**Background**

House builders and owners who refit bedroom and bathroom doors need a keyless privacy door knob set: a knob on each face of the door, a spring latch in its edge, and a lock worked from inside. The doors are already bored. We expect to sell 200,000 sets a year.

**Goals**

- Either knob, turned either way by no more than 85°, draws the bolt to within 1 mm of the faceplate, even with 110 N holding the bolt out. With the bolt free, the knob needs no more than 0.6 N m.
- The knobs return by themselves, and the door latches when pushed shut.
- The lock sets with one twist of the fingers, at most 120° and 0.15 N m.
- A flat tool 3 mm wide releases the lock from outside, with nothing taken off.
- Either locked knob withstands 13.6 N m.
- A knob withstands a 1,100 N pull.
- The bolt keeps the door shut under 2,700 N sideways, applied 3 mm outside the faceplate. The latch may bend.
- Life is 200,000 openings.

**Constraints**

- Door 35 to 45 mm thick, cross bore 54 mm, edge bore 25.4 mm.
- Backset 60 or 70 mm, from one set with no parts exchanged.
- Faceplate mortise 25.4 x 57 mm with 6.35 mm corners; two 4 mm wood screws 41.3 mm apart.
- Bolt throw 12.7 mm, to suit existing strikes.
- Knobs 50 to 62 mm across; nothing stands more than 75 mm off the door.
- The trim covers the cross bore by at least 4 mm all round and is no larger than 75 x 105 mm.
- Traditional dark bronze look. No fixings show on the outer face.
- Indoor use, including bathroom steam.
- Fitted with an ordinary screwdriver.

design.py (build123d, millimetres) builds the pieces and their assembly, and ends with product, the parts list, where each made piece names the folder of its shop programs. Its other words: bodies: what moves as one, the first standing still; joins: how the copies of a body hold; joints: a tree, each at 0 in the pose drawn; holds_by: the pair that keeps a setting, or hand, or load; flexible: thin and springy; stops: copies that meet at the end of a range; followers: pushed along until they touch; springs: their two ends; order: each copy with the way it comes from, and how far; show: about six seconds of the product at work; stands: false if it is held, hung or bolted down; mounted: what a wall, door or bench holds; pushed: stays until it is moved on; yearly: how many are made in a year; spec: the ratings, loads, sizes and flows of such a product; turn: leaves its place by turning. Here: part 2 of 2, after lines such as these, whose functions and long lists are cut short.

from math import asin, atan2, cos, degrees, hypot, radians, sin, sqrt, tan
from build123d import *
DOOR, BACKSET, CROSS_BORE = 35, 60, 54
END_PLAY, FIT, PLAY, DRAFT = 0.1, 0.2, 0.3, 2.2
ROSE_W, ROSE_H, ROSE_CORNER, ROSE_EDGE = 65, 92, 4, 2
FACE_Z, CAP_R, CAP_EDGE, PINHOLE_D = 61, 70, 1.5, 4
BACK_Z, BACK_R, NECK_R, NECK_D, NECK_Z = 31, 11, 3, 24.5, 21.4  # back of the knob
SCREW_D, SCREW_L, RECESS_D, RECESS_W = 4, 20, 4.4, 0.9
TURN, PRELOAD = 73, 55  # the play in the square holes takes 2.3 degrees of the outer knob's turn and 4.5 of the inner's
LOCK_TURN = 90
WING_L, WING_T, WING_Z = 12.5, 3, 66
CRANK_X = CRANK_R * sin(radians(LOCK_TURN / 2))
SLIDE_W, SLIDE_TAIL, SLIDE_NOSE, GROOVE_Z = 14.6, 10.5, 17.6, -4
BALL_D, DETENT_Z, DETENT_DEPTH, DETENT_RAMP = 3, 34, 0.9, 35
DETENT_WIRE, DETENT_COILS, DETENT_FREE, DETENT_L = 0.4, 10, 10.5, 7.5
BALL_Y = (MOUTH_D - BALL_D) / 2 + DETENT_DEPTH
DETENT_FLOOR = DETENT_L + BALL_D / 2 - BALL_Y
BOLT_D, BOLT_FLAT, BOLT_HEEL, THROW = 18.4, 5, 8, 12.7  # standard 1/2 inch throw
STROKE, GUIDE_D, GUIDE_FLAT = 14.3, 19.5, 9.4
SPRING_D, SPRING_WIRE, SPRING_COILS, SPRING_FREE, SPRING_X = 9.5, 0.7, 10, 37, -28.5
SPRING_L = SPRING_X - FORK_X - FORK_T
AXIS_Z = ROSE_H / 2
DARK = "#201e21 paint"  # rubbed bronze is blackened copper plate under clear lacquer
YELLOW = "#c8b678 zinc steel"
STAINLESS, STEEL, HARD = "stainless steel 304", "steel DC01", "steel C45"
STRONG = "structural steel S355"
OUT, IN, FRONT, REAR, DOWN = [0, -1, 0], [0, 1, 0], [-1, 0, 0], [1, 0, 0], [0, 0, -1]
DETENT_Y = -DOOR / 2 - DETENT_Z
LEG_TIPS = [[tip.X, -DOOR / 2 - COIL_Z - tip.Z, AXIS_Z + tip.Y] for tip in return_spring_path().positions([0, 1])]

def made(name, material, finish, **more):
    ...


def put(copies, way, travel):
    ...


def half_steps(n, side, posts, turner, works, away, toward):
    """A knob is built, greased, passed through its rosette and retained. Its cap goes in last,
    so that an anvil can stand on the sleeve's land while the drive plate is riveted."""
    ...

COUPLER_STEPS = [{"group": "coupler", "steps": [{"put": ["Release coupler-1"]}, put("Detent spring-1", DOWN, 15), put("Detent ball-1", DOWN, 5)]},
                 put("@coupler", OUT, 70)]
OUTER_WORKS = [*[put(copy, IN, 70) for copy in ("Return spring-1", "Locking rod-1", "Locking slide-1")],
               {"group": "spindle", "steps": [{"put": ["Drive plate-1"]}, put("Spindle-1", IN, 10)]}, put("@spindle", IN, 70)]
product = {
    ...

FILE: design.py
    "pieces": {
        **made("Outer rosette", STAINLESS, DARK, set=True), **made("Inner rosette", STAINLESS, DARK, set=True),
        **made("Chassis", STRONG, YELLOW), **made("Locating plate", STRONG, YELLOW),
        **made("Post", "cold-heading steel C10C", "zinc steel", set=True), **made("Bush", "acetal (POM)", "black plastic"),
        **made("Knob shell", STAINLESS, DARK, set=True), **made("Outer cap", STAINLESS, DARK), **made("Inner cap", STAINLESS, DARK),
        **made("Sleeve", "zinc", "zinc", set=True), **made("Drive plate", HARD, "blackened steel"),
        **made("Return spring", "spring steel", "blackened steel"), **made("Spindle", STRONG, YELLOW, set=True),
        **made("Release coupler", "zinc", DARK), **made("Thumb turn", "zinc", DARK),
        **made("Locking rod", HARD, "blackened steel"), **made("Locking slide", HARD, "blackened steel"),
        **made("Detent spring", "spring steel", "blackened steel"),
        **made("Faceplate", STEEL, DARK, set=True), **made("Backing plate", STRONG, "zinc steel"),
        **made("Barrel", STEEL, YELLOW, set=True), **made("Side plate", STEEL, YELLOW, set=True),
        **made("Extension case", HARD, "blackened steel", flexible=True),
        **made("Bolt", "zinc", "nickel"), **made("Retractor", "sintered steel", "steel"),
        **made("Bolt spring", "spring steel", "blackened steel"), **made("Cam hub", "sintered steel", "steel"),
        "Screw": {"bought": "ISO7045 M4x20", "finish": DARK},
        "Link pin": {"bought": "ISO2338 2.5x12"},
        "Detent ball": {"bought": "BALL 3"},
        "Washer": {"bought": "DIN 988 shim washer 22 x 32 x 0.3", "material": "steel", "finish": "zinc steel"},
        "Circlip": {"bought": "DIN 471 circlip 22 x 1.2", "material": "spring steel", "finish": "blackened steel", "flexible": True},
    },
    "bodies": {
        "frame": ["Chassis-1"],
        # The hub and the inner knob slide on the spindle, and the thumb turn on the rod, with a few degrees of play
        "knobs": [f"{name}-{n}" for name in ("Sleeve", "Knob shell", "Circlip", "Drive plate") for n in (1, 2)]
                 + ["Outer cap-1", "Inner cap-1", "Spindle-1", "Cam hub-1"],
        "lock": ["Release coupler-1", "Locking rod-1", "Thumb turn-1", "Detent spring-1"],
        "ball": ["Detent ball-1"],
        "slide": ["Locking slide-1"],
        "bolt": ["Bolt-1", "Retractor-1", "Link pin-1", "Link pin-2"],
    },
    "joins": [
        ["Outer rosette-1", "Chassis-1", "stake"], ["Inner rosette-1", "Chassis-2", "stake"],
        ["Knob shell-1", "Outer cap-1", "crimp"], ["Knob shell-2", "Inner cap-1", "crimp"],  # the lip is rolled over the cap
        *[join for n in (1, 2) for join in (
            [f"Locating plate-{n}", f"Chassis-{n}", "weld"],  # a spot weld beside each of the four outer tabs
            [f"Bush-{n}", f"Chassis-{n}", "press"], [f"Bush-{n}", f"Locating plate-{n}", "press"],
            [f"Post-{n}", "Chassis-1", "stake"], [f"Knob shell-{n}", f"Sleeve-{n}", "stake"], [f"Circlip-{n}", f"Sleeve-{n}", "snap"],
            [f"Sleeve-{n}", f"Drive plate-{n}", "stake"], ["Barrel-1", f"Side plate-{n}", "stake"])],
        ["Side plate-1", "Side plate-2", "stake"], ["Barrel-1", "Backing plate-1", "stake"],
        ["Faceplate-1", "Backing plate-1", "stake"], ["Spindle-1", "Drive plate-1", "stake"], ["Extension case-1", "Side plate-1", "snap"],
    ],
    "joints": [  # the backset (60 or 70) and the door (35 to 45) are set while fitting; the posts then pin the latch, so they are no joints
        {"name": "turn", "type": "hinge", "on": "frame", "moves": "knobs", "at": [0, 0, AXIS_Z], "axis": IN, "range": [-TURN, TURN]},
        {"name": "bolt", "type": "slide", "on": "frame", "moves": "bolt", "at": [-BACKSET, 0, AXIS_Z], "axis": REAR, "range": [0, STROKE]},
        {"name": "lock", "type": "hinge", "on": "knobs", "moves": "lock", "at": [0, 0, AXIS_Z], "axis": IN, "range": [0, LOCK_TURN],
         "holds_by": ["Detent ball-1", "Sleeve-1"]},
        {"name": "detent", "type": "slide", "on": "lock", "moves": "ball", "at": [0, DETENT_Y, AXIS_Z - BALL_Y], "axis": [0, 0, 1], "range": [0, DETENT_DEPTH + END_PLAY]},
        # The slide comes out only with the knobs at rest, and its fork then blocks the turn
        {"name": "slide", "type": "slide", "on": "knobs", "moves": "slide", "at": [0, -DOOR / 2 - GROOVE_Z, AXIS_Z], "axis": REAR, "range": [0, 2 * CRANK_X]},
    ],
    "stops": [
        {"joint": "turn", "at": -TURN, "between": ["Drive plate-1", "Post-1"]}, {"joint": "turn", "at": TURN, "between": ["Drive plate-1", "Post-2"]},
        {"joint": "bolt", "at": 0, "between": ["Bolt-1", "Backing plate-1"]}, {"joint": "bolt", "at": STROKE, "between": ["Bolt-1", "Side plate-1"]},
        *[{"joint": "lock", "at": end, "between": ["Release coupler-1", "Sleeve-1"]} for end in (0, LOCK_TURN)],
    ],
    "followers": [
        {"joint": "bolt", "between": ["Retractor-1", "Cam hub-1"], "toward": -1},
        {"joint": "slide", "between": ["Locking slide-1", "Release coupler-1"], "pushed": True},
        {"joint": "detent", "between": ["Detent ball-1", "Sleeve-1"], "toward": -1},
    ],
    "springs": [
        {"copy": "Bolt spring-1", "from": ["frame", [SPRING_X, 0, AXIS_Z]], "to": ["bolt", [SPRING_X - SPRING_L, 0, AXIS_Z]]},
        {"copy": "Detent spring-1", "from": ["lock", [0, DETENT_Y, AXIS_Z + DETENT_FLOOR]], "to": ["ball", [0, DETENT_Y, AXIS_Z + DETENT_FLOOR - DETENT_L]]},
        {"copy": "Return spring-1", "from": ["frame", LEG_TIPS[0]], "to": ["knobs", LEG_TIPS[1]]},  # turned the other way, the legs swap
    ],
    "order": [  # the barrel's bore, the bolt's guide, the horns, the teeth, the bushes and the lock are greased as they go together
        {"put": ["Side plate-2"]},
        put("Cam hub-1", OUT, 20),
        {"group": "bolt", "steps": [{"put": ["Retractor-1"]}, put("Bolt-1", FRONT, 20), put("Link pin-1, Link pin-2", OUT, 20), put("Bolt spring-1", REAR, 65)]},
        put("@bolt", OUT, 25),
        put("Side plate-1", OUT, 25),
        {"group": "barrel", "steps": [{"put": ["Backing plate-1"]}, put("Barrel-1", REAR, 10)]},
        put("@barrel", FRONT, 50),
        put("Faceplate-1", FRONT, 20),
        put("Extension case-1", REAR, 50),
        {"group": "outer half", "steps": half_steps(1, "Outer", [put("Post-1, Post-2", IN, 15)], COUPLER_STEPS, OUTER_WORKS, OUT, IN)},
        put("@outer half", OUT, 70),
        {"group": "inner half", "steps": half_steps(2, "Inner", [], [put("Thumb turn-1", IN, 55)], [put("Drive plate-2", OUT, 20)], IN, OUT)},
        put("@inner half", IN, 40),
        *[{"put": [f"Screw-{n}"], "path": [[0, SCREW_L + 0.9, 0], [x, 3, 0]]} for n, x in ((1, -10), (2, 10))],  # in from the side, under the knob
    ],
    "show": [
        {"move": {"turn": TURN}, "seconds": 1.2}, {"move": {"turn": 0}, "seconds": 0.7},
        {"move": {"turn": -TURN}, "seconds": 1.2}, {"move": {"turn": 0}, "seconds": 0.7},
        {"move": {"lock": LOCK_TURN}, "seconds": 1.1}, {"move": {"lock": 0}, "seconds": 1.1},
    ],
    "spec": {
        "size": [BACKSET + THROW + ROSE_W / 2, DOOR + FACE_Z + WING_Z, ROSE_H],
        "work": [{"drive": "turn", "by": "hand", "out": "bolt", "travel": THROW, "newtons": 110},
                 {"drive": "lock", "by": "finger", "out": "slide", "travel": 5, "newtons": 2}],
        # The torque is rated for either locked knob, through spindle, drive plate, slide and post; the bolt's load is a break-in that may bend the latch
        "loads": [{"joint": "turn", "newton_metres": 13.6}, {"on": "Knob shell-1", "newtons": 1100, "way": OUT, "at": [0, -DOOR / 2 - BACK_Z, AXIS_Z]},
                  {"on": "Bolt-1", "newtons": 2700, "way": OUT, "at": [-BACKSET - 3, BOLT_FLAT, AXIS_Z]}],
    },
    "stands": False,
    # The screws clamp the door between the chassis; door, wood screws and strike are left out
    "mounted": ["Faceplate-1", "Backing plate-1", "Chassis-1", "Chassis-2"],
}
